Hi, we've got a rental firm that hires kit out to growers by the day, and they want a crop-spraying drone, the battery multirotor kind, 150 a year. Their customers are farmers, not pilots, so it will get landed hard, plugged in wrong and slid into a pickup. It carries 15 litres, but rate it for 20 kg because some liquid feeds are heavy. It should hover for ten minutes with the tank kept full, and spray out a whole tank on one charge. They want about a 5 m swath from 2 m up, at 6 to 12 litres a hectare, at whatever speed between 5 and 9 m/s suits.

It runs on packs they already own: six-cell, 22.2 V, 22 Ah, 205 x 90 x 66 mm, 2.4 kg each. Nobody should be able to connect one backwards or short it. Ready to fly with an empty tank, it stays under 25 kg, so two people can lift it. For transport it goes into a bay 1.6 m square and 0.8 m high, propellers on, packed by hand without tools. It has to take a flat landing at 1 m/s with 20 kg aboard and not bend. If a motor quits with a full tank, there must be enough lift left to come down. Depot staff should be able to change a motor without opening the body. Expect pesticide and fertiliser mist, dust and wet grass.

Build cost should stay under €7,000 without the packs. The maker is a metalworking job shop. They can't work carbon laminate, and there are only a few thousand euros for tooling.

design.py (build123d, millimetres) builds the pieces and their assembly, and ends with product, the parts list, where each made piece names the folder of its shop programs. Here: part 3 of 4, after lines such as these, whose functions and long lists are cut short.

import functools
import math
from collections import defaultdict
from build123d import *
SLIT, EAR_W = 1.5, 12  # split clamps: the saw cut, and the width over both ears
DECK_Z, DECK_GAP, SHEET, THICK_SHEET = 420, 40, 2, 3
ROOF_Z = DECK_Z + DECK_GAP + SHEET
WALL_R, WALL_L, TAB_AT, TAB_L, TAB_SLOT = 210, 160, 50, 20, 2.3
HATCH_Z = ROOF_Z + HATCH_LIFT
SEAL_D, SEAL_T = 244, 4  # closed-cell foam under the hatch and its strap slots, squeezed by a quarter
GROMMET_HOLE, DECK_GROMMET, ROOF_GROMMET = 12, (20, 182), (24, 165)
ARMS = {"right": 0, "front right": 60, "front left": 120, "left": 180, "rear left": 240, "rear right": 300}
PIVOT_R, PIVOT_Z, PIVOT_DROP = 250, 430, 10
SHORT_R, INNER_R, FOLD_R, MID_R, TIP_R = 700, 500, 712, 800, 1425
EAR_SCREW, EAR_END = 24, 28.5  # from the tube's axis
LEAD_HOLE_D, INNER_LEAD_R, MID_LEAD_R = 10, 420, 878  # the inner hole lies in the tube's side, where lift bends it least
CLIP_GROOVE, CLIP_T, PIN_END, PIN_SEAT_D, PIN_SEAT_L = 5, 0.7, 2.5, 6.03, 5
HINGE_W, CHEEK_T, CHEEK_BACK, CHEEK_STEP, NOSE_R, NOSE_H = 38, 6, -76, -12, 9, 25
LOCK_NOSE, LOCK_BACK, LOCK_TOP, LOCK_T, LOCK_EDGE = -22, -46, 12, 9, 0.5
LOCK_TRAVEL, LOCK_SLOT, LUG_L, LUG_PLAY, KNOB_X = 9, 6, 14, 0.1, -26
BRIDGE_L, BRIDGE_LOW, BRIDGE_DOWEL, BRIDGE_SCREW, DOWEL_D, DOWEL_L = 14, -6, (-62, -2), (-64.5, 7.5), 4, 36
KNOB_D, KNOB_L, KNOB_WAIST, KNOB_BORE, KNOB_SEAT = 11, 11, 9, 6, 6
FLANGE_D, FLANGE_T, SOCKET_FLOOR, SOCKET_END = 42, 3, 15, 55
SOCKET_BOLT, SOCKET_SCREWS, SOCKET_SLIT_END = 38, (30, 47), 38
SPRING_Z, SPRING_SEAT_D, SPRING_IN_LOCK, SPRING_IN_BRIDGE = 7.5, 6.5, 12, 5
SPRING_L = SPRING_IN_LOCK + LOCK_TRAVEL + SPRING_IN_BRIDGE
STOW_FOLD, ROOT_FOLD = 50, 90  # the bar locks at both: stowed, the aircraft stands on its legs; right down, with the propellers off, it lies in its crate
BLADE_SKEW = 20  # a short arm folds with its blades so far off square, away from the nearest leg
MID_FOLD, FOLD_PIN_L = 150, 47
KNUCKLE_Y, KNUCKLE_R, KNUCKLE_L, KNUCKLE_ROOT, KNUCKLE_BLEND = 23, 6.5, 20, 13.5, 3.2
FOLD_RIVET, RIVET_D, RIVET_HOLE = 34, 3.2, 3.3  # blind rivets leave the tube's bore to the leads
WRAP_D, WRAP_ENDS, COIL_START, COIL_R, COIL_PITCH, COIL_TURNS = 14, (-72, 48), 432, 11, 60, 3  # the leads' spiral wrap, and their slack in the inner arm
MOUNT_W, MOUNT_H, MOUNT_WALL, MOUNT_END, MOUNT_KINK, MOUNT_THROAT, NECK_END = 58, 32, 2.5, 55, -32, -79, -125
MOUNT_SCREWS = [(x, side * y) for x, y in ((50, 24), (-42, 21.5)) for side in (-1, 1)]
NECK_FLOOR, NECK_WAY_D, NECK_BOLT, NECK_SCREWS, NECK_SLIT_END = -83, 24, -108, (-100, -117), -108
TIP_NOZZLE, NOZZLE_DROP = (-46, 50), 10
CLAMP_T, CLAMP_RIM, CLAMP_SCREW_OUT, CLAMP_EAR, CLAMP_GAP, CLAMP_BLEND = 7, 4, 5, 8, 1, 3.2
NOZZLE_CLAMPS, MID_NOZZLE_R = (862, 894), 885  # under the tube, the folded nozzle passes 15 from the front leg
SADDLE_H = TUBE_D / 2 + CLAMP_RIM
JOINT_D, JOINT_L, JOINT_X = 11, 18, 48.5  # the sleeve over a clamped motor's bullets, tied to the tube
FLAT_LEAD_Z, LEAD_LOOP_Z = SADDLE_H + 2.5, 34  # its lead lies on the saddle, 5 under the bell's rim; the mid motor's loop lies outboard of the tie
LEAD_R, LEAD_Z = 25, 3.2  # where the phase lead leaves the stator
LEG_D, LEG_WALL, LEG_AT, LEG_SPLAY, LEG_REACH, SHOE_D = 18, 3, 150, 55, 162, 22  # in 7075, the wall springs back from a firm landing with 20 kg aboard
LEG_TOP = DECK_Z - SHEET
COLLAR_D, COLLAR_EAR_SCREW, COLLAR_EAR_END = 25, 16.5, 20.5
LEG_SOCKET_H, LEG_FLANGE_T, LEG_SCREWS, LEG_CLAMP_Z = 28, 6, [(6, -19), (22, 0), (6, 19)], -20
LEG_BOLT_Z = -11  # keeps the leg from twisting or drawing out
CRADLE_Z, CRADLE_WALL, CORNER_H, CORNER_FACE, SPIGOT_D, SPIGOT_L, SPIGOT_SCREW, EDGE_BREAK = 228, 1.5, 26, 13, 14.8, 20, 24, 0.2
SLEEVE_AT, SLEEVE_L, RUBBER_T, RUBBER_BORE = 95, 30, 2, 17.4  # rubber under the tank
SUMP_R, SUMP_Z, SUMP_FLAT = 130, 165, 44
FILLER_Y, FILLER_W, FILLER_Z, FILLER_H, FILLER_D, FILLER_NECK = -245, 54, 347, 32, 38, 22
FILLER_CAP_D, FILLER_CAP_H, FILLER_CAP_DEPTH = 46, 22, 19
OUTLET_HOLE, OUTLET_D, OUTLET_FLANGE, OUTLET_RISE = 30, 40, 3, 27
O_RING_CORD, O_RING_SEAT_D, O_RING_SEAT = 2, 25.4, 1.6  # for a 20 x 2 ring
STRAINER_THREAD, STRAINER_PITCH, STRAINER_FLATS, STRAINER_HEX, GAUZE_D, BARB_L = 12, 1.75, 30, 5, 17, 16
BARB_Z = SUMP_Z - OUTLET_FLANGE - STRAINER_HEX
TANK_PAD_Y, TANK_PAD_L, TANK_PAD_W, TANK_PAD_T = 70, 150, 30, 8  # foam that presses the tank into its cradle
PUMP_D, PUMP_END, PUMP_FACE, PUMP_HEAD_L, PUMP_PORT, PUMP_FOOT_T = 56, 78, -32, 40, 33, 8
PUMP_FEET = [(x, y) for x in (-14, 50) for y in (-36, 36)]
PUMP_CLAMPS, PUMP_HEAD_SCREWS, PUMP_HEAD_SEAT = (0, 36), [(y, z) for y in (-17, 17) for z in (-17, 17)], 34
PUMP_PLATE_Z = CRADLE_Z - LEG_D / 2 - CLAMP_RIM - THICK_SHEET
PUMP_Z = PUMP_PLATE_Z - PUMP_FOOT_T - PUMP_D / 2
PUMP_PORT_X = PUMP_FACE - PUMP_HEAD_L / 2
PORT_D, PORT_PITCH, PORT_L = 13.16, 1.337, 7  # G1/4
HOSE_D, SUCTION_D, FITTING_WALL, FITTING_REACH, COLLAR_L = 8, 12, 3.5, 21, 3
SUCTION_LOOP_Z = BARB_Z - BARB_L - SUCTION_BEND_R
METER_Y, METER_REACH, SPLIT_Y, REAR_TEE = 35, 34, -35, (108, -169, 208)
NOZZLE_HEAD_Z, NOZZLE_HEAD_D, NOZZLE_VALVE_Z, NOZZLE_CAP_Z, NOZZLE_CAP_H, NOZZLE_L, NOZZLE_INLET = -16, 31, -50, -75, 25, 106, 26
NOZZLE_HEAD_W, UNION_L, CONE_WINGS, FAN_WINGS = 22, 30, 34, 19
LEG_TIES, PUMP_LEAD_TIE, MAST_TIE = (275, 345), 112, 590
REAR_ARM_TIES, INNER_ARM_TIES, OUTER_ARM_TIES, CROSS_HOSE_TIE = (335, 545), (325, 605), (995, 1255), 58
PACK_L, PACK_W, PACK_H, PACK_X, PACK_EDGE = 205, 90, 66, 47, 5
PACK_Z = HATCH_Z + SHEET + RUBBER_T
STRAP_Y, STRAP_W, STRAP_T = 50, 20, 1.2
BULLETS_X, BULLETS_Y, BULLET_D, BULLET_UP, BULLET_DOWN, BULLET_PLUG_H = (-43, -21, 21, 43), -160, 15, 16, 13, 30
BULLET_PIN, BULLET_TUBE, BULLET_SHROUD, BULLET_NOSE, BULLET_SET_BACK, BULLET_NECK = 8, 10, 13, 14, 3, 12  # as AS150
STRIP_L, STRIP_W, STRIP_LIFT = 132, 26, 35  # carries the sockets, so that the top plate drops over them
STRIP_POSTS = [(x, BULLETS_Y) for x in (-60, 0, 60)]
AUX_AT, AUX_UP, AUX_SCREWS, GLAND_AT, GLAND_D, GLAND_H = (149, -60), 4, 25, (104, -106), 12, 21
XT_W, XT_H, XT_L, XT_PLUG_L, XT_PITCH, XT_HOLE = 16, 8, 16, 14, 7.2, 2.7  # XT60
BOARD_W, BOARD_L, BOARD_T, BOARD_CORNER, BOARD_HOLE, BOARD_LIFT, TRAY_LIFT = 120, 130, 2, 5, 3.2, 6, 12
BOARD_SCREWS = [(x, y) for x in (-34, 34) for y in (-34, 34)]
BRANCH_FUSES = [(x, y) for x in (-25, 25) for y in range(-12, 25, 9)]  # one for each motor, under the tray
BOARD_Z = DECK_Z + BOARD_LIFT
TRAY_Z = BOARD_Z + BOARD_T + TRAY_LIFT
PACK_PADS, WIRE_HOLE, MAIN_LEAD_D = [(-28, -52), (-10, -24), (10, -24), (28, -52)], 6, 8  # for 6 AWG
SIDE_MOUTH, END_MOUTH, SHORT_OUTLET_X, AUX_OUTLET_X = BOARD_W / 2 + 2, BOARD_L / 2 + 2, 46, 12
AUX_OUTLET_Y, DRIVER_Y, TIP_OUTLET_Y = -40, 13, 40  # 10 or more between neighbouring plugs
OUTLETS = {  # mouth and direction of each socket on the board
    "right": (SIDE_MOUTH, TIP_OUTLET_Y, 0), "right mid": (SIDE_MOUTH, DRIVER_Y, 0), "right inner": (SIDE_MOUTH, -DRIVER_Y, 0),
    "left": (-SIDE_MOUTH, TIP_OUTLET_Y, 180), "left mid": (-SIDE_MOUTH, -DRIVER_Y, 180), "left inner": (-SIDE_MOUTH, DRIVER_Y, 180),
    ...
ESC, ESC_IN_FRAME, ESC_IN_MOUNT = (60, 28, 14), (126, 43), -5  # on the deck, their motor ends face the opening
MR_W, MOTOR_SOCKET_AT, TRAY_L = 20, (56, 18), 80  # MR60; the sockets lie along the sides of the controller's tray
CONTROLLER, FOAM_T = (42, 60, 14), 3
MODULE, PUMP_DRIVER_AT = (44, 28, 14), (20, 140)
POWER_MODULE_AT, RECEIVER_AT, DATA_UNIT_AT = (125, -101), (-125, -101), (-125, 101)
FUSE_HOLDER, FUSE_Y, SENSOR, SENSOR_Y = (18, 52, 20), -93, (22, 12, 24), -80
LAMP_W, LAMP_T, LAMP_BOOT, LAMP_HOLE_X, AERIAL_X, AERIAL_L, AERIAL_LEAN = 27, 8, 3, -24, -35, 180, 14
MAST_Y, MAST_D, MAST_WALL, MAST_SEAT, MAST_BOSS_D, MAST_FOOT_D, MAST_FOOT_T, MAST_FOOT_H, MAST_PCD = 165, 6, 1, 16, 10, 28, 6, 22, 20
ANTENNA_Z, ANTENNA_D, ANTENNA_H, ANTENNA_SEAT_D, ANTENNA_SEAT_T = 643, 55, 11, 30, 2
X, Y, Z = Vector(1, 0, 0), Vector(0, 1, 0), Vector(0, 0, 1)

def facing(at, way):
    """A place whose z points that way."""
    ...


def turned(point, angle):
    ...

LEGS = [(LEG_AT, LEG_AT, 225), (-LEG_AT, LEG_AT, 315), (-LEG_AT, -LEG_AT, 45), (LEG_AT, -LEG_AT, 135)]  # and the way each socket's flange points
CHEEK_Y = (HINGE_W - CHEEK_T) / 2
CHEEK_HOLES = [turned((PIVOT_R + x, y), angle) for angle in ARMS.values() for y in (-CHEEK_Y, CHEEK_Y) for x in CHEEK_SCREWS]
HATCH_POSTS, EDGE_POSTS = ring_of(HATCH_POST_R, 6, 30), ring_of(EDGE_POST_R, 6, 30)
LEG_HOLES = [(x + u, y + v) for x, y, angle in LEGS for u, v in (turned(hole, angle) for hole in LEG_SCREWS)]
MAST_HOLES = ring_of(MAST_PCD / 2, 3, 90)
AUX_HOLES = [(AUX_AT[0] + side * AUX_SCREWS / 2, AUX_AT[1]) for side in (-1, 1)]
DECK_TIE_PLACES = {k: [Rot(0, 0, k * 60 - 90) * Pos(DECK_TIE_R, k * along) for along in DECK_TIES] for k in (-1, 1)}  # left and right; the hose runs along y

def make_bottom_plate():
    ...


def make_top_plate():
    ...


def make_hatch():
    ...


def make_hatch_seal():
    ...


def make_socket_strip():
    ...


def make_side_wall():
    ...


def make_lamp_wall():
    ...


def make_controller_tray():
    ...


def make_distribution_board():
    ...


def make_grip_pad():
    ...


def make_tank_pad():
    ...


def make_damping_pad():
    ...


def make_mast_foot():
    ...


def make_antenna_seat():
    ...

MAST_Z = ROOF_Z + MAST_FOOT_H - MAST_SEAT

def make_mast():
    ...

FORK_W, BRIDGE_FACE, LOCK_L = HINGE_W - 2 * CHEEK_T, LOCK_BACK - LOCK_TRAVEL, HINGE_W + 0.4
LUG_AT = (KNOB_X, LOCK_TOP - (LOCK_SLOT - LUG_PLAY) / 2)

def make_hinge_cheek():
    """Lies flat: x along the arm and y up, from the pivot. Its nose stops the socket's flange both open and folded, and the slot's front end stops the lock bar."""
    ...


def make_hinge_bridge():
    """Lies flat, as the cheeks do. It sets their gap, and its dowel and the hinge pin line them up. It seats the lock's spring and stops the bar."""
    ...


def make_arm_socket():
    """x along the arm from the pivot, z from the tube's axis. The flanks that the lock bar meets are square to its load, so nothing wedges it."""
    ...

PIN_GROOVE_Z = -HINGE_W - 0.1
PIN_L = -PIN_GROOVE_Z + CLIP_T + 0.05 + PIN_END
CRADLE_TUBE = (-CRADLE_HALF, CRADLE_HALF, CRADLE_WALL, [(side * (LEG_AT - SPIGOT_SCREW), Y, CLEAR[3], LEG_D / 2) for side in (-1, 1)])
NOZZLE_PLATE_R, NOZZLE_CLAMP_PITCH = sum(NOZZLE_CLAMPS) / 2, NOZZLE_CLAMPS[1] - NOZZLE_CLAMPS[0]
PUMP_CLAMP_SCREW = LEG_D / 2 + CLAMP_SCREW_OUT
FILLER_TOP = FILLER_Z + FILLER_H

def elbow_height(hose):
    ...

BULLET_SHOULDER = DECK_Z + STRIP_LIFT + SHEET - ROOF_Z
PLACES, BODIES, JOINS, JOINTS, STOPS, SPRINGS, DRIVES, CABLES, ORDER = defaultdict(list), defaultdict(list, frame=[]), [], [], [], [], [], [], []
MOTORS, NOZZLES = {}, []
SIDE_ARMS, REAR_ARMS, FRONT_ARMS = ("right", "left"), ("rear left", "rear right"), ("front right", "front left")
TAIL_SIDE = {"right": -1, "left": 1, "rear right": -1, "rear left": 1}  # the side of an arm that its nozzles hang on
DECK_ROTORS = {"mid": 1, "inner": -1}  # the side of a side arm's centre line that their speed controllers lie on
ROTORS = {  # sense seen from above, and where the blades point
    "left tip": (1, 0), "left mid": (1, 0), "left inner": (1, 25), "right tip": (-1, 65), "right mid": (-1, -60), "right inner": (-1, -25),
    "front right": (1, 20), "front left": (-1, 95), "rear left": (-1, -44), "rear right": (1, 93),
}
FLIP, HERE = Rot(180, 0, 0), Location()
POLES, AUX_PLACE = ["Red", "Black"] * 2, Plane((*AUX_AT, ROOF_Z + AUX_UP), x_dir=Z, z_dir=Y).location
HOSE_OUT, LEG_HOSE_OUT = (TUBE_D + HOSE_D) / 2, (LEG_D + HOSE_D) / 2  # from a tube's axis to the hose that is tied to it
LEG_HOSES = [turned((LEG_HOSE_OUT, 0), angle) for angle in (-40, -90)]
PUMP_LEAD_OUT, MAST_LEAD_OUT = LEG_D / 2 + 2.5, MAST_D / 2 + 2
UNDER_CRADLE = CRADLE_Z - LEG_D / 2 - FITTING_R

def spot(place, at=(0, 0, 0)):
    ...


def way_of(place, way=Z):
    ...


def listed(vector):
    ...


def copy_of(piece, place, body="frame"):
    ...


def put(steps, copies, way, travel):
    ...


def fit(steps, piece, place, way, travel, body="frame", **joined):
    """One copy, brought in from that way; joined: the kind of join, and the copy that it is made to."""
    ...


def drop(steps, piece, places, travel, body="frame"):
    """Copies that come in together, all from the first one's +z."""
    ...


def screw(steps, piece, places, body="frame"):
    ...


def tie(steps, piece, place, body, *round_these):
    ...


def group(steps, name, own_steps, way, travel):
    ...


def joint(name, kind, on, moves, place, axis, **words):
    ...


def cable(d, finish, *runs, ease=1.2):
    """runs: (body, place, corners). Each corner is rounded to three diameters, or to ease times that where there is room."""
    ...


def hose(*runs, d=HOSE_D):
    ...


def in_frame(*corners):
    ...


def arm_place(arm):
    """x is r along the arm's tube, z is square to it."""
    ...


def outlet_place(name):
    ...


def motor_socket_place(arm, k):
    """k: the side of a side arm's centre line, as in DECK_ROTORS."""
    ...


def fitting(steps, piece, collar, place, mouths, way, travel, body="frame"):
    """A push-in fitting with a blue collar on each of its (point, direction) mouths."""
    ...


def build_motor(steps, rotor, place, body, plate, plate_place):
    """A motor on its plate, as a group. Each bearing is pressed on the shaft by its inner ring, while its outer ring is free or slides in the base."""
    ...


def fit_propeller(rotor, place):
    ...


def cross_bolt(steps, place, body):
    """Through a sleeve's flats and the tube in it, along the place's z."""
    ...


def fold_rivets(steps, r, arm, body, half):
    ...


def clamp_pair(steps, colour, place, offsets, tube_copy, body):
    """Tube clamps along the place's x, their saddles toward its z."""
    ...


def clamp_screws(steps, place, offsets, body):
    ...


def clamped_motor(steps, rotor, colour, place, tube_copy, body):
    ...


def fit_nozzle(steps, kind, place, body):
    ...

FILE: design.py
def build_tip(steps, arm, rotor, r, tube_copy, body):
    """The mount at an arm's end, with its speed controller, motor and nozzle."""
    place, side = arm_place(arm) * Pos(r, 0, 0), TAIL_SIDE.get(arm)
    up, floor_t = way_of(place), THICK_SHEET if side else SHEET
    floor_z = -MOUNT_H / 2 - floor_t
    fit(steps, "Tip mount" if side else "Red tip mount", place, way_of(place, X), 46, body, clamp=tube_copy)
    cross_bolt(steps, place * Pos(NECK_BOLT, 0, 0), body)
    screw(steps, "Ear screw", [place * Pos(x, EAR_SCREW, EAR_W / 2) for x in NECK_SCREWS], body)
    floor = fit(steps, "Nozzle floor" if side else "Red mount floor", place * (Pos(0, 0, floor_z + floor_t) * FLIP if side == -1 else Pos(0, 0, floor_z)), -up, 10, body)
    screw(steps, "Frame screw", [place * Pos(x, y, floor_z) * FLIP for x, y in MOUNT_SCREWS], body)
    fit(steps, "Speed controller", place * Pos(ESC_IN_MOUNT, 0, -MOUNT_H / 2), up, 35, body, glue=floor)  # thermal tape
    motor_z = MOUNT_H / 2 + THICK_SHEET
    build_motor(steps, rotor, place * Pos(0, 0, motor_z), body, "Mount lid" if side else "Red mount lid", place * Pos(0, 0, MOUNT_H / 2))
    screw(steps, "Lid screw", [place * Pos(x, y, motor_z) for x, y in MOUNT_SCREWS], body)
    lead_z, esc_z = motor_z + LEAD_Z, ESC[2] / 2 - MOUNT_H / 2
    bight = LEAD_R + (lead_z - esc_z) / 2
    cable(5, "black rubber", (body, place, [(LEAD_R, 0, lead_z), (bight, 0, lead_z), (bight, 0, esc_z), (ESC_IN_MOUNT + ESC[0] / 2, 0, esc_z)]))
    if not side:
        return None
    ear = place * Pos(TIP_NOZZLE[0], side * TIP_NOZZLE[1], floor_z)
    if arm in REAR_ARMS:
        fit_nozzle(steps, "Cone nozzle", ear, body)
        screw(steps, "Nozzle screw", [ear * Pos(0, 0, floor_t)], body)
        return ear
    nozzle = ear * Pos(0, 0, -NOZZLE_DROP)
    fit(steps, "Nozzle spacer", nozzle, -up, 12, body)
    fit_nozzle(steps, "Fan nozzle", nozzle, body)
    screw(steps, "Long nozzle screw", [ear * Pos(0, 0, floor_t)], body)
    return nozzle


def fit_pin(steps, place, body, eye):
    """A hinge pin down the place's z through a joint that is centred on it, and its clip."""
    head = place * Pos(0, 0, HINGE_W / 2)
    pin = fit(steps, "Hinge pin", head, way_of(head), PIN_L + 2, body, press=eye)
    fit(steps, "E-clip", head * Pos(0, 0, PIN_GROOVE_Z - CLIP_T), way_of(head, -X), 10, body, snap=pin)


def arm_tie(steps, arm, r, lean, tube_copy, body, piece="Arm tie"):
    """Ties the hose under the tube, or lean degrees round it; gives the hose's way through the tie."""
    place = arm_place(arm) * Pos(r, 0, 0) * Rot(lean, 0, 0)
    tie(steps, piece, place * Plane.YZ.location, body, tube_copy)
    return (body, place, [(x, 0, -HOSE_OUT) for x in (-14, 0, 14)])


def into_nozzle(place, body):
    return (body, place, [(-NOZZLE_INLET - 25, 0, NOZZLE_HEAD_Z), (-NOZZLE_INLET, 0, NOZZLE_HEAD_Z), (8 - NOZZLE_INLET, 0, NOZZLE_HEAD_Z)])

def build_outer_arm(steps, arm, inner_half):
    """From the mid fold out; gives the hose's way to its first nozzle."""
    place, side, body, own = arm_place(arm), TAIL_SIDE[arm], f"{arm} outer arm", []
    out, up = way_of(place, X), way_of(place)
    tube_copy = fit(own, "Outer arm", place, out, 10, body)
    fit(own, "Arm grommet", place * Pos(MID_LEAD_R, 0, 0), up, 10, body, snap=tube_copy)
    half = fit(own, "Fold half", place * Pos(FOLD_R, 0, 0), -out, 32, body, glue=tube_copy)
    fold_rivets(own, FOLD_R + FOLD_RIVET, arm, body, half)
    clamped_motor(own, f"{arm} mid", "Red", place * Pos(MID_R, 0, 0), tube_copy, body)
    hanger, nozzle, on_plate = place * FLIP, place * Pos(MID_NOZZLE_R, 0, -SADDLE_H - THICK_SHEET), []
    clamp_pair(own, "Red", hanger, NOZZLE_CLAMPS, tube_copy, body)
    fit(on_plate, "Nozzle plate", place * Pos(NOZZLE_PLATE_R, 0, -SADDLE_H - THICK_SHEET), -up, 10, body)
    through = fit_nozzle(on_plate, "Through nozzle", nozzle, body)
    screw(on_plate, "Nozzle screw", [nozzle * Pos(0, 0, THICK_SHEET)], body)
    group(own, f"{arm} mid nozzle", on_plate, -up, 10)
    clamp_screws(own, hanger, NOZZLE_CLAMPS, body)
    union = nozzle * Pos(NOZZLE_INLET + UNION_L / 2 - 5, 0, NOZZLE_HEAD_Z)
    JOINS.append([fitting(own, "Union", "Union collar", union, [(X * k * UNION_L / 2, X * k) for k in (-1, 1)], out, 16, body), through, "press"])  # a push-in collet
    last = build_tip(own, arm, f"{arm} tip", TIP_R, tube_copy, body)
    near, far = (arm_tie(own, arm, r, 0, tube_copy, body) for r in OUTER_ARM_TIES)
    hose((body, union, [(UNION_L / 2 + x, 0, 0) for x in (-7, COLLAR_L, 17)]), near, (body, place, [(OUTER_ARM_TIES[1] - 150, 0, -34)]), far, into_nozzle(last, body))
    group(steps, body, own, out, 15)
    pivot, lock = (place * Pos(FOLD_R, k * side * KNUCKLE_Y, 0) for k in (-1, 1))
    fit_pin(steps, pivot * Rot(0, 0, 90 * side), *((f"{arm} arm", inner_half) if side > 0 else (body, half)))  # in the half that has its fork there
    pin = drop(steps, "Fold pin", [lock * Pos(0, 0, HINGE_W / 2)], FOLD_PIN_L + 1, f"{arm} fold pin")[0]
    joint(f"{arm} fold pin", "slide", f"{arm} arm", f"{arm} fold pin", lock, Z, range=[0, FOLD_PIN_L + 1], after=aimed(f"{arm} mid", 90), comes_out=True, holds_by="hand")  # its balls lock it here, or in the second holes when the arm is folded
    front = f"front {arm}"  # it is dropped first, and the outer arm swings over it
    before = {f"{arm} fold pin": FOLD_PIN_L + 1, **outer_blades(arm), **folding(front), f"{front} fold": STOW_FOLD}
    joint(f"{arm} mid fold", "hinge", f"{arm} arm", body, pivot, Z * -side, range=[0, MID_FOLD], after=before, holds_by=[pin, half])
    STOPS.extend({"joint": f"{arm} mid fold", "at": at, "between": [half, inner_half]} for at in (0, MID_FOLD))
    return into_nozzle(nozzle, body)


def aimed(rotor, aim):
    """The shortest turn by hand that points a rotor's blades that way."""
    return {f"{rotor} rotor": (aim - ROTORS[rotor][1] + 90) % 180 - 90}


def outer_blades(arm):
    """Turned for the mid fold: clear of the fold's pin, and of the packs and the other side's blades once it is closed."""
    return {**aimed(f"{arm} mid", 90), **aimed(f"{arm} tip", 45 * TAIL_SIDE[arm])}


def folding(arm):
    """Before an arm folds down, its lock is drawn and the blades nearest the hinge are turned across it, clear of the ground, the legs and the tank."""
    rotor, skew = (f"{arm} inner", 0) if arm in SIDE_ARMS else (arm, BLADE_SKEW if ARMS[arm] % 180 < 90 else -BLADE_SKEW)
    return {f"{arm} lock": LOCK_TRAVEL, **aimed(rotor, ARMS[arm] + 90 + skew)}


def build_hinge(steps, arm):
    """A root hinge is built on the bench, and goes on the deck as one; gives its socket."""
    pivot, body, lock_body, own = Rot(0, 0, ARMS[arm]) * Pos(PIVOT_R, 0, PIVOT_Z), f"{arm} arm", f"{arm} lock", []
    out, across = way_of(pivot, X), way_of(pivot, Y)

    def upright(y, x=0, z=0):
        return pivot * Pos(x, y, z) * Rot(90, 0, 0)

    bridge = fit(own, "Hinge bridge", upright(FORK_W / 2), across, 10)
    fit(own, "Dowel", upright(DOWEL_L / 2, *BRIDGE_DOWEL), across, DOWEL_L, press=bridge)
    coil = pivot * facing((BRIDGE_FACE - SPRING_IN_BRIDGE, 0, SPRING_Z), X)
    spring = fit(own, "Lock spring", coil, out, SPRING_IN_BRIDGE + 2)
    SPRINGS.append({"copy": spring, "from": ["frame", listed(coil.position)], "to": [lock_body, listed(spot(coil, (0, 0, SPRING_L)))]})
    bar = fit(own, "Lock bar", pivot, out, SPRING_IN_LOCK + 2, lock_body)
    cheeks = [fit(own, "Hinge cheek", upright(side * CHEEK_Y + CHEEK_T / 2), across * side, 10) for side in (-1, 1)]
    socket = fit(own, "Arm socket", arm_place(arm) * Pos(PIVOT_R, 0, 0), out, 45, body)
    fit_pin(own, pivot * Rot(-90, 0, 0) * Rot(0, 0, -90), "frame", cheeks[1])
    for side in (-1, 1):
        screw(own, "Ear screw", [pivot * facing((BRIDGE_SCREW[0], side * HINGE_W / 2, BRIDGE_SCREW[1]), Y * side)])
        knob = pivot * facing((LUG_AT[0], side * LOCK_L / 2, LUG_AT[1]), Y * side)
        drop(own, "Lock knob", [knob], 8, lock_body)
        screw(own, "Ear screw", [knob * Pos(0, 0, KNOB_SEAT)], lock_body)
    group(steps, f"{arm} hinge", own, Z, 20)
    joint(lock_body, "slide", "frame", lock_body, pivot * Pos(LUG_AT[0], 0, LUG_AT[1]), -X, range=[0, LOCK_TRAVEL])
    joint(f"{arm} fold", "hinge", "frame", body, pivot, Y, range=[0, ROOT_FOLD], after=folding(arm), holds_by=[bar, socket])  # let go, the bar rides on the rim and catches the tooth; a side arm closes its mid fold first
    STOPS.extend({"joint": lock_body, "at": at, "between": [bar, other]} for at, other in ((0, cheeks[0]), (LOCK_TRAVEL, bridge)))
    STOPS.extend({"joint": f"{arm} fold", "at": at, "between": [socket, cheeks[0]]} for at in (0, ROOT_FOLD))
    return socket


def build_arm(arm, socket):
    """An arm is built aside, and goes into its socket once both plates hold the hinge; gives its hose's way from the frame on."""
    place, body, side, own, hose_way = arm_place(arm), f"{arm} arm", TAIL_SIDE.get(arm), [], []
    out, root, lay = way_of(place, X), place * Pos(PIVOT_R, 0, 0), place * (FLIP if arm == "right" else HERE)  # the lead's hole faces the tail
    tube_copy = fit(own, "Inner arm" if arm in SIDE_ARMS else "Short arm", lay, out, 10, body, clamp=socket)
    if arm in SIDE_ARMS:
        fit(own, "Arm grommet", lay * Pos(INNER_LEAD_R, 0, 0) * Rot(-90, 0, 0), way_of(lay, Y), 10, body, snap=tube_copy)
        half = fit(own, "Fold half", place * Pos(FOLD_R, 0, 0) * Rot(0, 0, 180), out, 32, body, glue=tube_copy)
        fold_rivets(own, FOLD_R - FOLD_RIVET, arm, body, half)
        clamped_motor(own, f"{arm} inner", "Silver", place * Pos(INNER_R, 0, 0) * Rot(0, 180, 0), tube_copy, body)
        first_tie, last_tie = (arm_tie(own, arm, r, -90 * side, tube_copy, body, "Black arm tie") for r in INNER_ARM_TIES)
        past_clamps, under_pivot = [(INNER_R + x, -side * 31, 0) for x in (-60, 50)], [(FOLD_R - 52, -side * 25, -8), (FOLD_R - 18, -side * KNUCKLE_Y, -31)]
        hose_way = [(body, place, [(288, -side * 31, -4)]), first_tie, (body, place, past_clamps), last_tie, (body, place, under_pivot),
                    (f"{arm} outer arm", place, [(MID_R - 20, 0, -42)]), build_outer_arm(own, arm, half)]
    else:
        nozzle = build_tip(own, arm, arm, SHORT_R, tube_copy, body)
        if nozzle:
            ties = [arm_tie(own, arm, r, lean * side, tube_copy, body) for r, lean in zip(REAR_ARM_TIES, (-45, 0))]
            hose_way = [(body, place, [(295, -side * 24, -22)]), ties[0], (body, place, [(sum(REAR_ARM_TIES) / 2, -side * 9, -23)]), ties[1], into_nozzle(nozzle, body)]
    group(ORDER, body, own, out, 45)
    cross_bolt(ORDER, root * facing((SOCKET_BOLT, 0, 0), Y), body)
    screw(ORDER, "Ear screw", [root * facing((x, EAR_W / 2, -EAR_SCREW), Y) for x in SOCKET_SCREWS], body)
    return hose_way


def build_cradle():
    """Cradle, legs and shoes; gives the four tubes and the legs."""
    corners = {(-1, -1): HERE, (1, -1): Rot(0, 180, 0), (-1, 1): FLIP, (1, 1): Rot(0, 0, 180)}
    corner_at = {(sx, sy): Pos(sx * LEG_AT, sy * LEG_AT, CRADLE_Z) * turn for (sx, sy), turn in corners.items()}
    tube_at = {name: Rot(0, 0, angle) * Pos(0, LEG_AT, CRADLE_Z) for name, angle in (("front", 0), ("left", 90), ("rear", 180), ("right", 270))}
    tubes, clamps, legs, front = {}, {}, {}, []
    for steps, name, sy in ((ORDER, "rear", -1), (front, "front", 1)):
        tubes[name] = fit(steps, "Cradle tube", tube_at[name], Z, 10)
        for sx in (-1, 1):
            clamps[sx, sy] = fit(steps, "Cradle corner", corner_at[sx, sy], X * sx, SPIGOT_L + 2)
    for name in ("left", "right"):
        own = []
        tubes[name] = fit(own, "Cradle tube", tube_at[name], Y, 10)
        for k in (-1, 1):
            fit(own, "Cradle sleeve", tube_at[name] * facing((k * SLEEVE_AT - SLEEVE_L / 2, 0, 0), X), way_of(tube_at[name], X * k), 60, press=tubes[name])
        group(ORDER, f"{name} cradle tube", own, Y, SPIGOT_L + 2)
    group(ORDER, "cradle front", front, Y, SPIGOT_L + 2)
    for place in tube_at.values():
        screw(ORDER, "Cradle screw", [place * facing((x, LEG_D / 2, 0), Y) for x, *_ in CRADLE_TUBE[3]])
    for (sx, sy), place in corner_at.items():
        stand = Pos(sx * LEG_AT, sy * LEG_AT, 0) * Rot(0, 0, math.degrees(math.atan2(sy, sx)))
        legs[sx, sy] = fit(ORDER, "Leg", stand, -Z, LEG_TOP - CRADLE_Z + CORNER_H, clamp=clamps[sx, sy])
        screw(ORDER, "Ear screw", [place * facing((-COLLAR_EAR_SCREW, EAR_W / 2, 0), Y)])
        shoe = stand * Pos(LEG_REACH, 0, SHOE_D / 2) * Rot(0, -LEG_SPLAY, 0)
        fit(ORDER, "Shoe", shoe, way_of(shoe, -Z), 24, press=legs[sx, sy])
    return tubes, legs


def build_spray_gear(tubes, legs, arm_hoses):
    """Pump, meter, tees and the hoses that they feed."""
    hanger, plate, pump = Pos(0, LEG_AT, CRADLE_Z) * FLIP, Pos(0, LEG_AT, PUMP_PLATE_Z), Pos(0, LEG_AT, PUMP_Z)
    steps = []
    clamp_pair(steps, "Pump", hanger, PUMP_CLAMPS, tubes["front"], "frame")
    bolts = [(x, LEG_AT + y) for x in PUMP_CLAMPS for y in (-PUMP_CLAMP_SCREW, PUMP_CLAMP_SCREW)]
    screw(steps, "Pump clamp screw", [Pos(x, y, CRADLE_Z + CLAMP_GAP / 2 + CLAMP_EAR) for x, y in bolts])
    fit(steps, "Pump plate", plate, -Z, 10)
    screw(steps, "Frame screw", [Pos(x, y, PUMP_PLATE_Z) * FLIP for x, y in bolts])
    motor, rotor, _ = put(steps, [copy_of("Pump motor", pump), copy_of("Pump rotor", pump, "pump rotor"), copy_of("Pump head", pump)], -Z, 20)
    screw(steps, "Pump head screw", [pump * facing((PUMP_FACE - PUMP_HEAD_SEAT, y, z), -X) for y, z in PUMP_HEAD_SCREWS])
    joint("pump", "hinge", "frame", "pump rotor", pump, X)
    DRIVES.append({"joint": "pump", "by": [motor, rotor], "rated": 0.15, "peak": 0.4, "speed": 18000})
    screw(steps, "Pump screw", [plate * Pos(x, y, -PUMP_FOOT_T - 2) * FLIP for x, y in PUMP_FEET])
    drop(steps, "Lock nut M4", [plate * Pos(x, y, THICK_SHEET) for x, y in PUMP_FEET], 10)
    inlet = pump * Plane((PUMP_PORT_X, -PUMP_PORT, 0), x_dir=-Z, z_dir=-Y).location
    outlet = pump * Plane((PUMP_PORT_X, PUMP_PORT, 0), x_dir=X, z_dir=Y).location
    for name, place, d in (("Suction elbow", inlet, SUCTION_D), ("Delivery elbow", outlet, HOSE_D)):
        fitting(steps, name, f"{name} collar", place, [((FITTING_REACH, 0, elbow_height(d)), X)], way_of(place), PORT_L + 3)
    tie(steps, "Lead tie", Pos(PUMP_LEAD_TIE, LEG_AT, CRADLE_Z) * Rot(90, 0, 0) * Plane.YZ.location, "frame", tubes["front"])
    meter, split = (Pos(LEG_AT, y, UNDER_CRADLE) * Rot(0, 0, 90) for y in (METER_Y, SPLIT_Y))
    tee_mouths = [(way * FITTING_REACH, way) for way in (X, -X, Z)]
    for name, place, mouths, tied_at in (("Flow meter", meter, [(X * k * METER_REACH, X * k) for k in (-1, 1)], METER_REACH - 8), ("Tee", split * FLIP, tee_mouths, FITTING_REACH - 7)):
        unit = fitting(steps, name, f"{name} collar", place, mouths, -Z, 20)
        for k in (-1, 1):
            tie(steps, "Cradle tie", Pos(LEG_AT, place.position.Y + k * tied_at, CRADLE_Z) * Plane.XZ.location, "frame", tubes["right"], unit)
    rear_tube = Pos(0, -LEG_AT, CRADLE_Z) * Rot(-115, 0, 0)  # the hose between the tees lies at its -z
    rear_tees = {k: Pos(k * REAR_TEE[0], *REAR_TEE[1:]) * Rot(0, k * 45, 0) for k in (-1, 1)}
    for k, place in rear_tees.items():
        fitting(steps, "Tee", "Tee collar", place, tee_mouths, -Y, 20)
        tie(steps, "Cross hose tie", rear_tube * Pos(k * CROSS_HOSE_TIE, 0, 0) * Plane.YZ.location, "frame", tubes["rear"])
        for z in LEG_TIES:
            tie(steps, "Leg tie", Pos(k * LEG_AT, -LEG_AT, z) * Rot(0, 90 - 90 * k, 0), "frame", legs[k, -1])

    def port(place, way, reach=FITTING_REACH, straight=10):
        """The way out of a push-in fitting."""
        return ("frame", place, [way * at for at in (reach - 6, reach + COLLAR_L, reach + COLLAR_L + straight)])

    def backward(run):
        return (*run[:2], run[2][::-1])

    def up_leg(k, which):
        x, y = LEG_HOSES[which]
        return in_frame(*[(k * (LEG_AT + x), y - LEG_AT, z) for z in (LEG_TIES[0] - 12, *LEG_TIES, LEG_TIES[1] + 24)])

    suction, delivery = inlet * Pos(0, 0, elbow_height(SUCTION_D)), outlet * Pos(0, 0, elbow_height(HOSE_D))
    hose(in_frame((0, 0, BARB_Z), (0, 0, BARB_Z - BARB_L), (0, 0, SUCTION_LOOP_Z), (suction.position.X, suction.position.Y, SUCTION_LOOP_Z)), backward(port(suction, X, straight=11)), d=SUCTION_D)
    hose(port(delivery, X), in_frame((105, delivery.position.Y, PUMP_Z), (122, 135, 200)), backward(port(meter, X, METER_REACH, 22)))
    hose(("frame", meter, [X * (6 - METER_REACH)]), ("frame", split, [X * (FITTING_REACH - 6)]))
    hose(port(split, -X, straight=22), in_frame((180, -125, 190), (180, REAR_TEE[1], 181)), backward(port(rear_tees[1], X, straight=12)))
    across = [(k * (CROSS_HOSE_TIE + past), 0, -LEG_HOSE_OUT) for k, past in ((1, 7), (1, 0), (-1, 0), (-1, 7))]
    hose(port(rear_tees[1], -X, straight=12), ("frame", rear_tube, across), backward(port(rear_tees[-1], X, straight=12)))
    to_side_arm = {1: [port(split, -Z, straight=26), in_frame((192, -105, 160), (192, -180, 160), (168, -168, 238))], -1: [port(rear_tees[-1], -X, straight=11), in_frame((-168, REAR_TEE[1], 183), (-166, -166, 238))]}
    for k, side in ((1, "right"), (-1, "left")):
        under_deck = [spot(place, (0, k * past, LEG_TOP - HOSE_D / 2)) for place, both in zip(DECK_TIE_PLACES[k], ((-14, -3), (3, 6))) for past in both]
        past_pivot = [(k * 215, y, LEG_TOP - HOSE_D / 2) for y in (-28, 38)] + [(k * PIVOT_R, 38, LEG_TOP - HOSE_D / 2)]
        hose(*to_side_arm[k], up_leg(k, 0), in_frame((k * 178, -134, 396), *under_deck, *past_pivot), *arm_hoses[side])
        hose(port(rear_tees[k], Z, straight=24), up_leg(k, 1), in_frame((k * 156, -205, 395)), *arm_hoses[f"rear {side}"])
    return steps


def build_tank():
    own = []
    tank = fit(own, "Tank", HERE, Z, 10)
    mouth = Pos(0, 0, SUMP_Z - OUTLET_FLANGE)
    fit(own, "Tank outlet", Pos(0, 0, SUMP_Z), -Z, OUTLET_RISE + 5, weld=tank)
    fit(own, "O-ring", mouth * Pos(0, 0, O_RING_SEAT / 2), -Z, 10)
    fit(own, "Strainer", mouth, -Z, 70)
    fit(own, "Filler neck", Pos(0, FILLER_Y, FILLER_TOP), Z, 10, weld=tank)
    fit(own, "Filler cap", Pos(0, FILLER_Y, FILLER_TOP + FILLER_NECK - FILLER_CAP_DEPTH), Z, 25)
    group(ORDER, "tank", own, Z, 260)
    fit(ORDER, "Hose clip", Pos(0, 0, BARB_Z - BARB_L / 2), -Z, BARB_L)


def build_harness(steps):
    """Board and socket strip: their four main leads, with the fuse and current sensor that build_deck fits, are soldered and bolted on the bench, and the board is lacquered with its sockets masked, before any of it goes on the deck. Gives the sockets."""
    board_steps, strip_steps, roof = [], [], Pos(0, 0, ROOF_Z)
    drop(steps, "Board standoff", [Pos(x, y, DECK_Z) for x, y in BOARD_SCREWS], 10)
    screw(steps, "Pump clamp screw", [Pos(x, y, LEG_TOP) * FLIP for x, y in BOARD_SCREWS])  # they stay as studs
    drop(steps, "Strip post", [Pos(x, y, DECK_Z) for x, y in STRIP_POSTS], 10)
    screw(steps, "Frame screw", [Pos(x, y, LEG_TOP) * FLIP for x, y in STRIP_POSTS])
    board = fit(board_steps, "Distribution board", Pos(0, 0, BOARD_Z), Z, 10)
    outlets = {name: fit(board_steps, "Board socket", outlet_place(name), Z, 10, solder=board) for name in OUTLETS}
    for x, y in BRANCH_FUSES:
        fit(board_steps, "Branch fuse", Pos(x, y, BOARD_Z + BOARD_T), Z, 10, solder=board)
    fit(strip_steps, "Socket strip", Pos(0, 0, DECK_Z + STRIP_LIFT), Z, 10)
    bullets = [fit(strip_steps, f"{pole} bullet socket", roof * Pos(x, BULLETS_Y, 0), Z, BULLET_DOWN + 2) for pole, x in zip(POLES, BULLETS_X)]
    drop(strip_steps, "Socket nut", [Pos(x, BULLETS_Y, DECK_Z + STRIP_LIFT) * FLIP for x in BULLETS_X], BULLET_DOWN)
    group(steps, "board", board_steps, Z, 40)
    group(steps, "socket strip", strip_steps, Z, 40)
    screw(steps, "Panel screw", [Pos(x, y, DECK_Z + STRIP_LIFT + SHEET) for x, y in STRIP_POSTS])
    return outlets, bullets


def build_deck(legs):
    """The bottom plate with all that stands on it; gives it and the tray, and the sockets of the arms, the board and the packs."""
    own = []
    plate = fit(own, "Bottom plate", Pos(0, 0, LEG_TOP), Z, 10)
    sockets = [Pos(x, y, LEG_TOP) * Rot(0, 0, angle) for x, y, angle in LEGS]
    for (x, y, _), place in zip(LEGS, sockets):
        fit(own, "Leg socket", place, -Z, 10, clamp=legs[x // LEG_AT, y // LEG_AT])
    screw(own, "Frame screw", [Pos(x, y, DECK_Z) for x, y in LEG_HOLES])
    arm_sockets = {arm: build_hinge(own, arm) for arm in ARMS}
    drop(own, "Post", [Pos(x, y, DECK_Z) for x, y in HATCH_POSTS + EDGE_POSTS], 10)
    screw(own, "Frame screw", [Pos(x, y, LEG_TOP) * FLIP for x, y in CHEEK_HOLES + HATCH_POSTS + EDGE_POSTS])
    fit(own, "Grommet", Pos(*DECK_GROMMET, DECK_Z), Z, 8, snap=plate)
    for place in DECK_TIE_PLACES[-1] + DECK_TIE_PLACES[1]:
        tie(own, "Deck tie", place * Pos(0, 0, LEG_TOP) * Plane.XZ.location, "frame", plate)
    outlets, bullets = build_harness(own)
    drop(own, "Tray standoff", [Pos(x, y, BOARD_Z + BOARD_T) for x, y in BOARD_SCREWS], 10)
    tray = fit(own, "Controller tray", Pos(0, 0, TRAY_Z), Z, 10)
    screw(own, "Panel screw", [Pos(x, y, TRAY_Z + SHEET) for x, y in BOARD_SCREWS])
    foam = fit(own, "Damping pad", Pos(0, 0, TRAY_Z + SHEET), Z, 10, glue=tray)
    fit(own, "Flight controller", Pos(0, 0, TRAY_Z + SHEET + FOAM_T), Z, 10, glue=foam)
    modules = [("Receiver", RECEIVER_AT, 120), ("Data unit", DATA_UNIT_AT, 60), ("Pump driver", PUMP_DRIVER_AT, 90), ("Power module", POWER_MODULE_AT, 60)]
    modules += [("Main fuse", (PACK_PADS[0][0], FUSE_Y), 0), ("Current sensor", (PACK_PADS[2][0], SENSOR_Y), 0)]
    for piece, at, angle in modules:
        fit(own, piece, Pos(*at, DECK_Z) * Rot(0, 0, angle), Z, 42, glue=plate)  # double-sided tape, as under the flight controller, lamp and antenna
    for y in (-TANK_PAD_Y, TANK_PAD_Y):
        fit(own, "Tank pad", Pos(0, y, LEG_TOP - TANK_PAD_T), -Z, 10, glue=plate)
    group(ORDER, "deck", own, Z, LEG_SOCKET_H + 5)
    for place in sockets:
        screw(ORDER, "Ear screw", [place * facing((-COLLAR_EAR_SCREW, EAR_W / 2, LEG_CLAMP_Z), Y)])
        screw(ORDER, "Leg bolt", [place * facing((0, COLLAR_D / 2, LEG_BOLT_Z), Y)])
    return plate, tray, arm_sockets, outlets, bullets


def close_frame():
    """Walls, top plate and mast; gives the yellow socket in the roof."""
    for angle in range(30, 360, 60):
        wall = Rot(0, 0, angle) * Plane.YZ.offset(WALL_R - SHEET / 2).location * Pos(0, DECK_Z + DECK_GAP / 2, 0)
        if angle != 270:
            fit(ORDER, "Side wall", wall, Z, 45)
            continue
        own, face = [], wall * Pos(0, 0, SHEET)
        lamp_wall = fit(own, "Lamp wall", wall, Z, 10)
        fit(own, "Status lamp", face, -Y, 10, glue=lamp_wall)
        fit(own, "Aerial", face * Pos(AERIAL_X, 0, 0) * Rot(0, 0, -AERIAL_LEAN), -Y, 12)
        drop(own, "Aerial nut", [wall * Pos(AERIAL_X, 0, 0) * FLIP], 10)
        group(ORDER, "tail wall", own, Z, 45)
    own, roof = [], Pos(0, 0, ROOF_Z)
    plate = fit(own, "Top plate", roof * Pos(0, 0, -SHEET), Z, 10)
    aux_socket = fit(own, "Deck socket", AUX_PLACE, -Z, XT_L)
    screw(own, "Panel screw", [roof * Pos(at) for at in AUX_HOLES])
    fit(own, "Gland", roof * Pos(GLAND_AT), Z, 10)
    drop(own, "Gland nut", [roof * Pos(*GLAND_AT, -SHEET) * FLIP], 10)
    fit(own, "Grommet", roof * Pos(ROOF_GROMMET), Z, 8, snap=plate)
    foot = fit(own, "Mast foot", roof * Pos(0, MAST_Y, 0), Z, 10)
    screw(own, "Frame screw", [roof * Pos(x, MAST_Y + y, -SHEET) * FLIP for x, y in MAST_HOLES])
    mast = fit(own, "Mast", Pos(0, MAST_Y, MAST_Z), Z, MAST_SEAT + 2, glue=foot)
    seat = fit(own, "Antenna seat", Pos(0, MAST_Y, ANTENNA_Z) * FLIP, Z, MAST_SEAT + 2, glue=mast)
    fit(own, "Satellite antenna", Pos(0, MAST_Y, ANTENNA_Z), Z, 10, glue=seat)
    tie(own, "Mast tie", Pos(0, MAST_Y, MAST_TIE) * Rot(0, 0, 90), "frame", mast)
    group(ORDER, "top plate", own, Z, BULLET_UP + 10)
    screw(ORDER, "Frame screw", [roof * Pos(at) for at in CHEEK_HOLES + EDGE_POSTS])
    return aux_socket


def plug_in(plate, tray, outlets):
    """All of this goes in, and comes out again, through the opening: the deck's speed controllers, the supply plugs, and last the motor plugs."""
    deck_rotors = [(arm, k) for arm in SIDE_ARMS for k in DECK_ROTORS.values()]
    for arm, k in deck_rotors:
        place = Rot(0, 0, ARMS[arm]) * Pos(ESC_IN_FRAME[0], k * ESC_IN_FRAME[1], DECK_Z)
        esc = copy_of("Speed controller", place)
        ORDER.append({"put": [esc], "path": [listed(way_of(place, move)) for move in ((0, -5 * k, 24.5), (-68, 0, 0), (0, 0, 30))]})
        JOINS.append([esc, plate, "glue"])  # thermal tape
    for name, socket in outlets.items():
        plug, out = copy_of("Power plug", outlet_place(name)), way_of(outlet_place(name), X)
        ORDER.append({"put": [plug], "path": [listed(out * 9), [0, 0, 10], listed(Z * 30 - out * 9)]})
        JOINS.append([plug, socket, "press"])  # held by its sprung contacts
    for arm, k in deck_rotors:
        place = motor_socket_place(arm, k)
        socket, plug = fit(ORDER, "Motor socket", place, Z, 25, glue=tray), copy_of("Motor plug", place)
        ORDER.append({"put": [plug], "path": [listed(way_of(place, X) * 9), [0, 0, 25]]})
        JOINS.append([plug, socket, "press"])


def close_hatch():
    """Hatch and packs, which stay unplugged."""
    own, roof = [], Pos(0, 0, ROOF_Z)
    drop(ORDER, "Hatch spacer", [roof * Pos(at) for at in HATCH_POSTS], 10)
    hatch = fit(own, "Hatch", Pos(0, 0, HATCH_Z), Z, 10)
    fit(own, "Hatch seal", Pos(0, 0, HATCH_Z - SEAL_T), -Z, 10, glue=hatch)  # it is stuck on over the threaded straps
    group(ORDER, "hatch", own, Z, 10)
    screw(ORDER, "Hatch screw", [Pos(x, y, HATCH_Z + SHEET) for x, y in HATCH_POSTS])
    for side, plug_x, plug_z in ((-1, -39, 18), (1, 13, 26)):
        pack_at = Pos(side * PACK_X, 0, PACK_Z)
        fit(ORDER, "Grip pad", pack_at * Pos(0, 0, -RUBBER_T), Z, 10, glue=hatch)
        pack, _ = put(ORDER, [copy_of("Battery pack", pack_at), copy_of("Balance plug", pack_at * Pos(plug_x, -PACK_L / 2, plug_z))], Z, 20)
        ribbon = [(42, 0, PACK_H - 8), (42, -10, PACK_H - 8), (36, -12, plug_z + 24), (plug_x, -3, plug_z + 20), (plug_x, -3, plug_z + 10)]
        cable(2, "grey plastic", ("frame", pack_at * Pos(0, -PACK_L / 2, 0), ribbon))  # the balance lead
        for y in (-STRAP_Y, STRAP_Y):
            tie(ORDER, "Battery strap", pack_at * Pos(0, y, 0) * Rot(0, 0, 90 - 90 * side), "frame", pack, hatch)  # hook-and-loop

def plug_packs(bullets, aux_socket):
    """Last of all, once the propellers are on."""
    roof = Pos(0, 0, ROOF_Z)
    poles = [copy_of(f"{pole} bullet plug", roof * Pos(x, BULLETS_Y, BULLET_UP)) for pole, x in zip(POLES, BULLETS_X)]
    JOINS.extend([pole, socket, "press"] for pole, socket in zip(poles, bullets))
    for plug in (poles[:2], poles[2:]):
        put(ORDER, plug, Z, 18)
    fit(ORDER, "Power plug", AUX_PLACE, Z, 12, press=aux_socket)

def lay_wiring():
    signal_z, plug_z, half_x, half_y = TRAY_Z + 13, BOARD_Z + BOARD_T + XT_H / 2, CONTROLLER[0] / 2, CONTROLLER[1] / 2
    module_top, plug_top, pad_z = DECK_Z + MODULE[2], ROOF_Z + BULLET_UP + BULLET_PLUG_H, BOARD_Z + BOARD_T + MAIN_LEAD_D / 2
    esc_z = ESC[2] / 2 - MOUNT_H / 2

    def from_outlet(name, straight):
        return ("frame", outlet_place(name), [(XT_PLUG_L, 0, 0), (XT_PLUG_L + straight, 0, 0)])

    def slack(turn, near, far, y_in, y_far, y_out, low, high, end=170):
        """A loop that lies on its side, and is drawn smaller as the arm folds."""
        return ("frame", turn, [(far, y_in, low), (far, y_far, (2 * low + high) / 3), (near, y_far, high), (near, y_out, high), (end, y_out, high)])

    def root(arm, y, z):
        """Over the bridge and the lock bar, and through the hollow tongue."""
        place = arm_place(arm)
        return [("frame", place, [(PIVOT_R + LOCK_NOSE - 20, y, z + 5)]), (f"{arm} arm", place, [(PIVOT_R + NOSE_R, y, z), (PIVOT_R + SOCKET_END + 20, y, z)])]

    def mid_fold(arm, phase, y, z):
        """Coiled in the inner arm, then through the spiral wrap; the fold draws 60 mm from the coil, and the wrap pushes it back."""
        place, start, count = arm_place(arm), phase + 30 - 30 * TAIL_SIDE[arm], 6 * COIL_TURNS
        along = [COIL_START + COIL_PITCH * k / 6 + 6 * ((k == count) - (k == 0)) for k in range(count + 1)]
        coil = [(r, *turned((COIL_R if 0 < k < count else COIL_R - 2, 0), start + 60 * k)) for k, r in enumerate(along)]
        near, far = ([(FOLD_R + end + x, *turned((WRAP_D / 4 - 0.2, 0), start)) for x in (-6, 6)] for end in WRAP_ENDS)
        return [(f"{arm} arm", place, [(INNER_LEAD_R - 12, *coil[0][1:]), *coil, *near]), (f"{arm} outer arm", place, [*far, (MID_R, y, z), (MID_R + 12, y, z)])]

    def into_mount(arm, body, r, y):
        return (body, arm_place(arm) * Pos(r, 0, 0), [(NECK_END - 20, y, -2), (MOUNT_THROAT + 4, y, -2), (MOUNT_KINK - 18, y, esc_z), (ESC_IN_MOUNT - ESC[0] / 2, y, esc_z)])

    for arm in SIDE_ARMS:
        place, turn, inner, outer = arm_place(arm), Rot(0, 0, ARMS[arm]), f"{arm} arm", f"{arm} outer arm"
        side, (esc_x, esc_y), (socket_x, socket_y) = TAIL_SIDE[arm], ESC_IN_FRAME, MOTOR_SOCKET_AT
        near, far, deck_z, socket_z = esc_x - ESC[0] / 2, esc_x + ESC[0] / 2, DECK_Z + ESC[2] / 2, TRAY_Z + SHEET + XT_H / 2
        tip_y, over_esc = -side * TIP_OUTLET_Y, module_top + 3
        cable(6, "black rubber", from_outlet(arm, 10), ("frame", turn, [(near + 2, tip_y, over_esc + 12.5)]), slack(turn, 112, 150, tip_y, -tip_y, 0, over_esc + 12.5, over_esc + 19.5, 164), *root(arm, 0, 5), (inner, place, [(INNER_LEAD_R - 50, -2, -6)]), *mid_fold(arm, 180, -5.5, 3), into_mount(arm, outer, TIP_R, -5.5))
        cable(2, "white plastic", ("frame", turn, [(half_x, 0, signal_z), (80, 0, signal_z), (100, -side * 7, signal_z - 2)]), slack(turn, 110, 138, -side * 7, -side * 31, -side * 7, signal_z - 2, signal_z + 4), *root(arm, 0, 11), *mid_fold(arm, 60, 4, 6.5), into_mount(arm, outer, TIP_R, 5))
        leads = {}
        for rotor, k in DECK_ROTORS.items():
            phase_y, back = k * (esc_y + 9), socket_x - XT_L
            cable(5, "red rubber", from_outlet(f"{arm} {rotor}", 8), ("frame", turn, [(far + 15, k * DRIVER_Y, deck_z), (far + 15, k * esc_y, deck_z), (far, k * esc_y, deck_z)]))
            cable(5, "black rubber", ("frame", turn, [(near, phase_y, deck_z), (near - 11, phase_y, deck_z), (near - 20, phase_y, socket_z), (back - 15, phase_y, socket_z), (back - 15, k * socket_y, socket_z), (back, k * socket_y, socket_z)]))
            cable(2, "white plastic", ("frame", turn, [(half_x, k * 6, signal_z), (78, k * 6, signal_z), (near + 5, k * (esc_y - 11), signal_z), (near + 5, k * (esc_y - 11), module_top)]))
            from_plug = ("frame", motor_socket_place(arm, k), [(XT_PLUG_L, 0, 0), (XT_PLUG_L + 8, 0, 0), (near - socket_x, 0, over_esc - socket_z)])
            leads[rotor] = [from_plug, slack(turn, 114, 150, k * socket_y, phase_y, k * 7, over_esc, over_esc + 6.5, 156), ("frame", turn, [(174, k * 7, socket_z)]), *root(arm, k * 4.6, 9)]
        joint_end = JOINT_X + JOINT_L / 2
        bight = [(MID_LEAD_R + x, y * side, LEAD_LOOP_Z - down) for x, y, down in ((0, 0, 0), (27, -23, 0), (41, 11, 3), (14, 24, 9))]
        up_loop = [(MID_LEAD_R - 45, 5, -5), (MID_LEAD_R, 0, -5), *bight, (MID_R + joint_end + 7, 0, FLAT_LEAD_Z), (MID_R + joint_end, 0, FLAT_LEAD_Z)]
        side_loop = [(INNER_LEAD_R - 60, -5, 7), (INNER_LEAD_R - 24, -2 * side, 0), (INNER_LEAD_R, -2 * side, 0), (INNER_LEAD_R, side * 36, 0), (INNER_LEAD_R, side * 36, -38), (INNER_LEAD_R, 0, -FLAT_LEAD_Z), (INNER_R - joint_end, 0, -FLAT_LEAD_Z)]
        cable(5, "orange rubber", *leads["mid"], (inner, place, [(INNER_LEAD_R - 45, 8, 0)]), *mid_fold(arm, 300, 5, -4), (outer, place, up_loop))
        cable(5, "black rubber", *leads["inner"], (inner, place, side_loop))
        cable(WRAP_D, "black plastic", (inner, place, [(FOLD_R + WRAP_ENDS[0], 0, 0)]), (outer, place, [(FOLD_R + WRAP_ENDS[1], 0, 0)]))
    for arm in FRONT_ARMS + REAR_ARMS:
        turn, (x, y) = Rot(0, 0, ARMS[arm]), (math.copysign(1, v) for v in OUTLETS[arm][:2])
        loop = [(x * u, y * v, plug_z + rise) for u, v, rise in ((SHORT_OUTLET_X, 128, 0), (96, 122, 3), (96, 76, 9), (SHORT_OUTLET_X, 76, 13))]
        cable(6, "black rubber", from_outlet(arm, 5), in_frame(*loop), ("frame", turn, [(160, -3, plug_z + 15)]), *root(arm, -3, 6), into_mount(arm, f"{arm} arm", SHORT_R, -5.5))
        cable(2, "white plastic", in_frame((x * 17, y * half_y, signal_z), (x * 17, y * 50, signal_z), (x * 72, y * 60, signal_z), (x * 56, y * 100, signal_z)), ("frame", turn, [(150, 4, signal_z)]), *root(arm, 4, 6), into_mount(arm, f"{arm} arm", SHORT_R, 5))
    for k, (x, (pad_x, pad_y)) in enumerate(zip(BULLETS_X, PACK_PADS)):
        finish, lead_x, lead_z = ("red rubber", "black rubber")[k % 2], math.copysign(PACK_X, x) + (22, 34)[k % 2], PACK_Z + PACK_H - 10
        cable(6, finish, in_frame((lead_x, -PACK_L / 2, lead_z), (lead_x, -PACK_L / 2 - 14, lead_z + 4), (x, BULLETS_Y, plug_top + 30), (x, BULLETS_Y, plug_top)))
        low, fuse_in, fuse_out = DECK_Z + MAIN_LEAD_D / 2 + 0.5, FUSE_Y - FUSE_HOLDER[1] / 2, FUSE_Y + FUSE_HOLDER[1] / 2
        down = [(x, BULLETS_Y, ROOF_Z - BULLET_DOWN), (x, BULLETS_Y, low), (pad_x, fuse_in - 8, low)]
        if k == 0:  # the left pack's plus, where the series link begins
            cable(MAIN_LEAD_D, finish, in_frame(*down, (pad_x, fuse_in, low)))
            cable(MAIN_LEAD_D, finish, in_frame((pad_x, fuse_out, pad_z), (pad_x, pad_y, pad_z)))
        else:
            cable(MAIN_LEAD_D, finish, in_frame(*down, (pad_x, SENSOR_Y - 16, pad_z), (pad_x, pad_y, pad_z)))
    aux_top, (ax, ay), (gx, gy), power = ROOF_Z + AUX_UP + XT_PLUG_L, AUX_AT, GLAND_AT, Pos(*POWER_MODULE_AT, DECK_Z) * Rot(0, 0, 60)
    to_gland = [(gx - 4, AUX_OUTLET_Y - 4, plug_z + 9), (gx, gy + 24, plug_z + 9), (gx, gy, plug_z + 9), (gx, gy, ROOF_Z + GLAND_H + 18), (ax, ay, aux_top + 28), (ax, ay, aux_top)]
    cable(4, "red rubber", from_outlet("controls", 8), in_frame(*to_gland))
    cable(4, "red rubber", in_frame((ax, ay, aux_top - XT_PLUG_L - XT_L), (ax, ay, DECK_Z + 8)), ("frame", power, [(MODULE[0] / 2, 0, 8)]))
    sense_z, sensor = signal_z + 4, (PACK_PADS[2][0], SENSOR_Y)
    tap_in, sensor_in = ([(POWER_MODULE_AT[0] + x, POWER_MODULE_AT[1] + y, z) for z in (sense_z, module_top)] for x, y in ((3, 14), (12, 6)))
    cable(2, "black rubber", from_outlet("tap", 8), in_frame((-SIDE_MOUTH - 22, AUX_OUTLET_Y, plug_z + 14), (-40, -48, sense_z), (60, -48, sense_z), *tap_in))
    cable(2, "black rubber", in_frame((*sensor, DECK_Z + SENSOR[2]), (*sensor, sense_z), *sensor_in))
    for d, start, (x, y) in ((3, (half_x, -22), POWER_MODULE_AT), (2.5, (-half_x, 22), DATA_UNIT_AT), (2.5, (-half_x, -22), RECEIVER_AT)):
        cable(d, "black rubber", in_frame((*start, signal_z), (3.5 * start[0], start[1], signal_z), (x, y, signal_z), (x, y, module_top)))
    px, py = PUMP_DRIVER_AT
    driver_front, (gx, gy) = py + MODULE[0] / 2, DECK_GROMMET
    cable(4, "red rubber", from_outlet("pump", 10), in_frame((px, py - 34, plug_z - 2), (px, py - MODULE[0] / 2, plug_z - 2)))
    cable(2.5, "black rubber", in_frame((6, half_y, signal_z), (6, 70, signal_z), (px, py, signal_z), (px, py, module_top)))
    tied_y, before, after = LEG_AT + PUMP_LEAD_OUT, PUMP_LEAD_TIE + 18, PUMP_LEAD_TIE - 18
    to_tie = [(gx + 1.5, driver_front, plug_z), (gx + 1.5, gy, plug_z), (gx + 1.5, gy, 375), (before, gy - 8, 275), (before, tied_y, CRADLE_Z)]
    cable(4, "black rubber", in_frame(*to_tie, (after, tied_y, CRADLE_Z), (after, tied_y, PUMP_Z + 8), (PUMP_END, tied_y, PUMP_Z + 8)))
    meter_z = UNDER_CRADLE - 10
    cable(2.5, "black rubber", in_frame((gx - 2.2, driver_front, plug_z), (gx - 2.2, gy, plug_z), (gx - 2.2, gy, 370), (PUMP_END + 26, gy, 262), (PUMP_END + 26, gy, 212), (PUMP_END + 26, 110, 212), (125, METER_Y, meter_z), (LEG_AT - 9, METER_Y, meter_z)))
    beside, (rx, ry) = MAST_LEAD_OUT, ROOF_GROMMET
    cable(3, "black rubber", in_frame((20, MAST_Y, ANTENNA_Z), (20, MAST_Y, ANTENNA_Z - 12), *[(beside, MAST_Y, z) for z in range(MAST_TIE + 12, ROOF_Z + 48, -12)], (rx, ry, ROOF_Z + 18), (rx, ry, signal_z - 3), (rx, ry - 45, signal_z + 3), (-4, 70, signal_z + 3), (-4, half_y, signal_z + 3)))
    wall_z, lamp_y = DECK_Z + DECK_GAP / 2, -WALL_R - SHEET / 2 - LAMP_T / 2
    cable(2.5, "black rubber", in_frame((-8, -half_y, signal_z), (-8, -110, signal_z), (-8, -140, wall_z + 4), (-8, -175, wall_z + 4), (LAMP_HOLE_X, -195, wall_z), (LAMP_HOLE_X, lamp_y, wall_z), (-LAMP_W / 2 - LAMP_BOOT, lamp_y, wall_z)))
    coax = (RECEIVER_AT[0] + 6, RECEIVER_AT[1] - 11)
    cable(2, "black rubber", in_frame((AERIAL_X, 7 - WALL_R, wall_z), (AERIAL_X, -190, wall_z), (-68, -178, wall_z + 2), (-70, -138, signal_z + 4), (*coax, signal_z + 4), (*coax, module_top)))


def lay_out():
    tubes, legs = build_cradle()
    before_tank = len(ORDER)
    build_tank()
    plate, tray, arm_sockets, outlets, bullets = build_deck(legs)
    aux_socket = close_frame()
    arm_hoses = {arm: build_arm(arm, arm_sockets[arm]) for arm in ARMS}
    ORDER[before_tank:before_tank] = build_spray_gear(tubes, legs, arm_hoses)
    plug_in(plate, tray, outlets)
    close_hatch()
    for rotor, place in MOTORS.items():
        fit_propeller(rotor, place)
    plug_packs(bullets, aux_socket)
    lay_wiring()


# ---------------------------------------------------------------- the product

BLACK, SLATE, GREY, SILVER, RED = "black anodised", "#33373a anodised", "grey anodised", "aluminium", "red anodised"
PACK = "lithium polymer battery pack, six cells, 22.2 V 22 Ah 330 A, with balance lead"
MOTOR = "frameless brushless outrunner motor 62 x 18, wound stator and magnet ring, 140 KV, 44.4 V 36 A"
BEARING = "sealed deep groove ball bearing 6900-2RS, 10 x 22 x 6"
PUMP = "diaphragm pump with DC motor 44.4 V 60 W, 3.5 L/min, 4 bar, with pressure switch"
METER = "turbine flow meter 5 V, 0.3 to 6 L/min, 8 mm push-in"
NOZZLE = "spray nozzle with anti-drip valve, 200 mesh tip screen and M5 brass insert"
PACK_PLUG = "two-pole anti-spark pack plug 200 A, 300 A for 30 s: shrouded 8 mm bullets at 22 mm pitch, plus female and minus male"
GLAND = "nylon cable gland M12 x 1.5 with its locknut, closed on a 4 mm lead"
CONE_NOZZLE, FAN_NOZZLE, THROUGH_NOZZLE = (f"{NOZZLE}, {kind}" for kind in ("cone tip 80-01", "flat fan tip 110-01", "second hose port, flat fan tip 110-01"))


def made(folder, material, finish, **words):
    return {"folder": folder, "material": material, "finish": finish, **words}


def alloy(folder, finish=BLACK):
    return made(folder, "aluminium 6061-T6", finish)


def laminate(folder):
    return made(folder, "aluminium 7075-T6", BLACK)


def bought(name, material, finish, grams, **words):
    return {"bought": name, "material": material, "finish": finish, "grams": grams, **words}


def collar(unit):
    return bought(unit, "acetal", "blue plastic", 0.4)


def thread(male, d, pitch, start, end):
    return {"male": male, "d": d, "pitch": pitch, "from": list(start), "to": list(end)}


def copies(piece, shape):
    return [place * shape for place in PLACES[piece]]


PORT_THREAD, BULLET_THREAD = thread(True, PORT_D, PORT_PITCH, (0, 0, 0), (0, 0, -PORT_L)), thread(True, BULLET_NECK, 1, (0, 0, BULLET_SHOULDER), (0, 0, -BULLET_DOWN))
NOZZLE_THREAD = thread(False, 5, 0.8, (0, 0, 0), (0, 0, -10))
LEAD_TIE = bought("cable tie 3.6 x 140, nylon, 180 N", "pa66", "black plastic", 0.6, flexible=True)
CABLE_TIE = bought("cable tie 3.6 x 200, nylon, 180 N", "pa66", "natural white nylon", 1, flexible=True)

if __name__ == "__main__":
    lay_out()
    assembly = Compound(children=[
        *copies("Bottom plate", make_bottom_plate()),  # Bottom plate
        *copies("Top plate", make_top_plate()),  # Top plate
        *copies("Hatch", make_hatch()),  # Hatch
        *copies("Hatch seal", make_hatch_seal()),  # Hatch seal
        *copies("Socket strip", make_socket_strip()),  # Socket strip
        *copies("Side wall", make_side_wall()),  # Side wall
        *copies("Lamp wall", make_lamp_wall()),  # Lamp wall
        *copies("Controller tray", make_controller_tray()),  # Controller tray
        *copies("Distribution board", make_distribution_board()),  # Distribution board
        *copies("Grip pad", make_grip_pad()),  # Grip pad
        *copies("Tank pad", make_tank_pad()),  # Tank pad
        *copies("Damping pad", make_damping_pad()),  # Damping pad
        *copies("Mast foot", make_mast_foot()),  # Mast foot
        *copies("Mast", make_mast()),  # Mast
        *copies("Antenna seat", make_antenna_seat()),  # Antenna seat
        *copies("Hinge cheek", make_hinge_cheek()),  # Hinge cheek
        *copies("Hinge bridge", make_hinge_bridge()),  # Hinge bridge
        *copies("Arm socket", make_arm_socket()),  # Arm socket
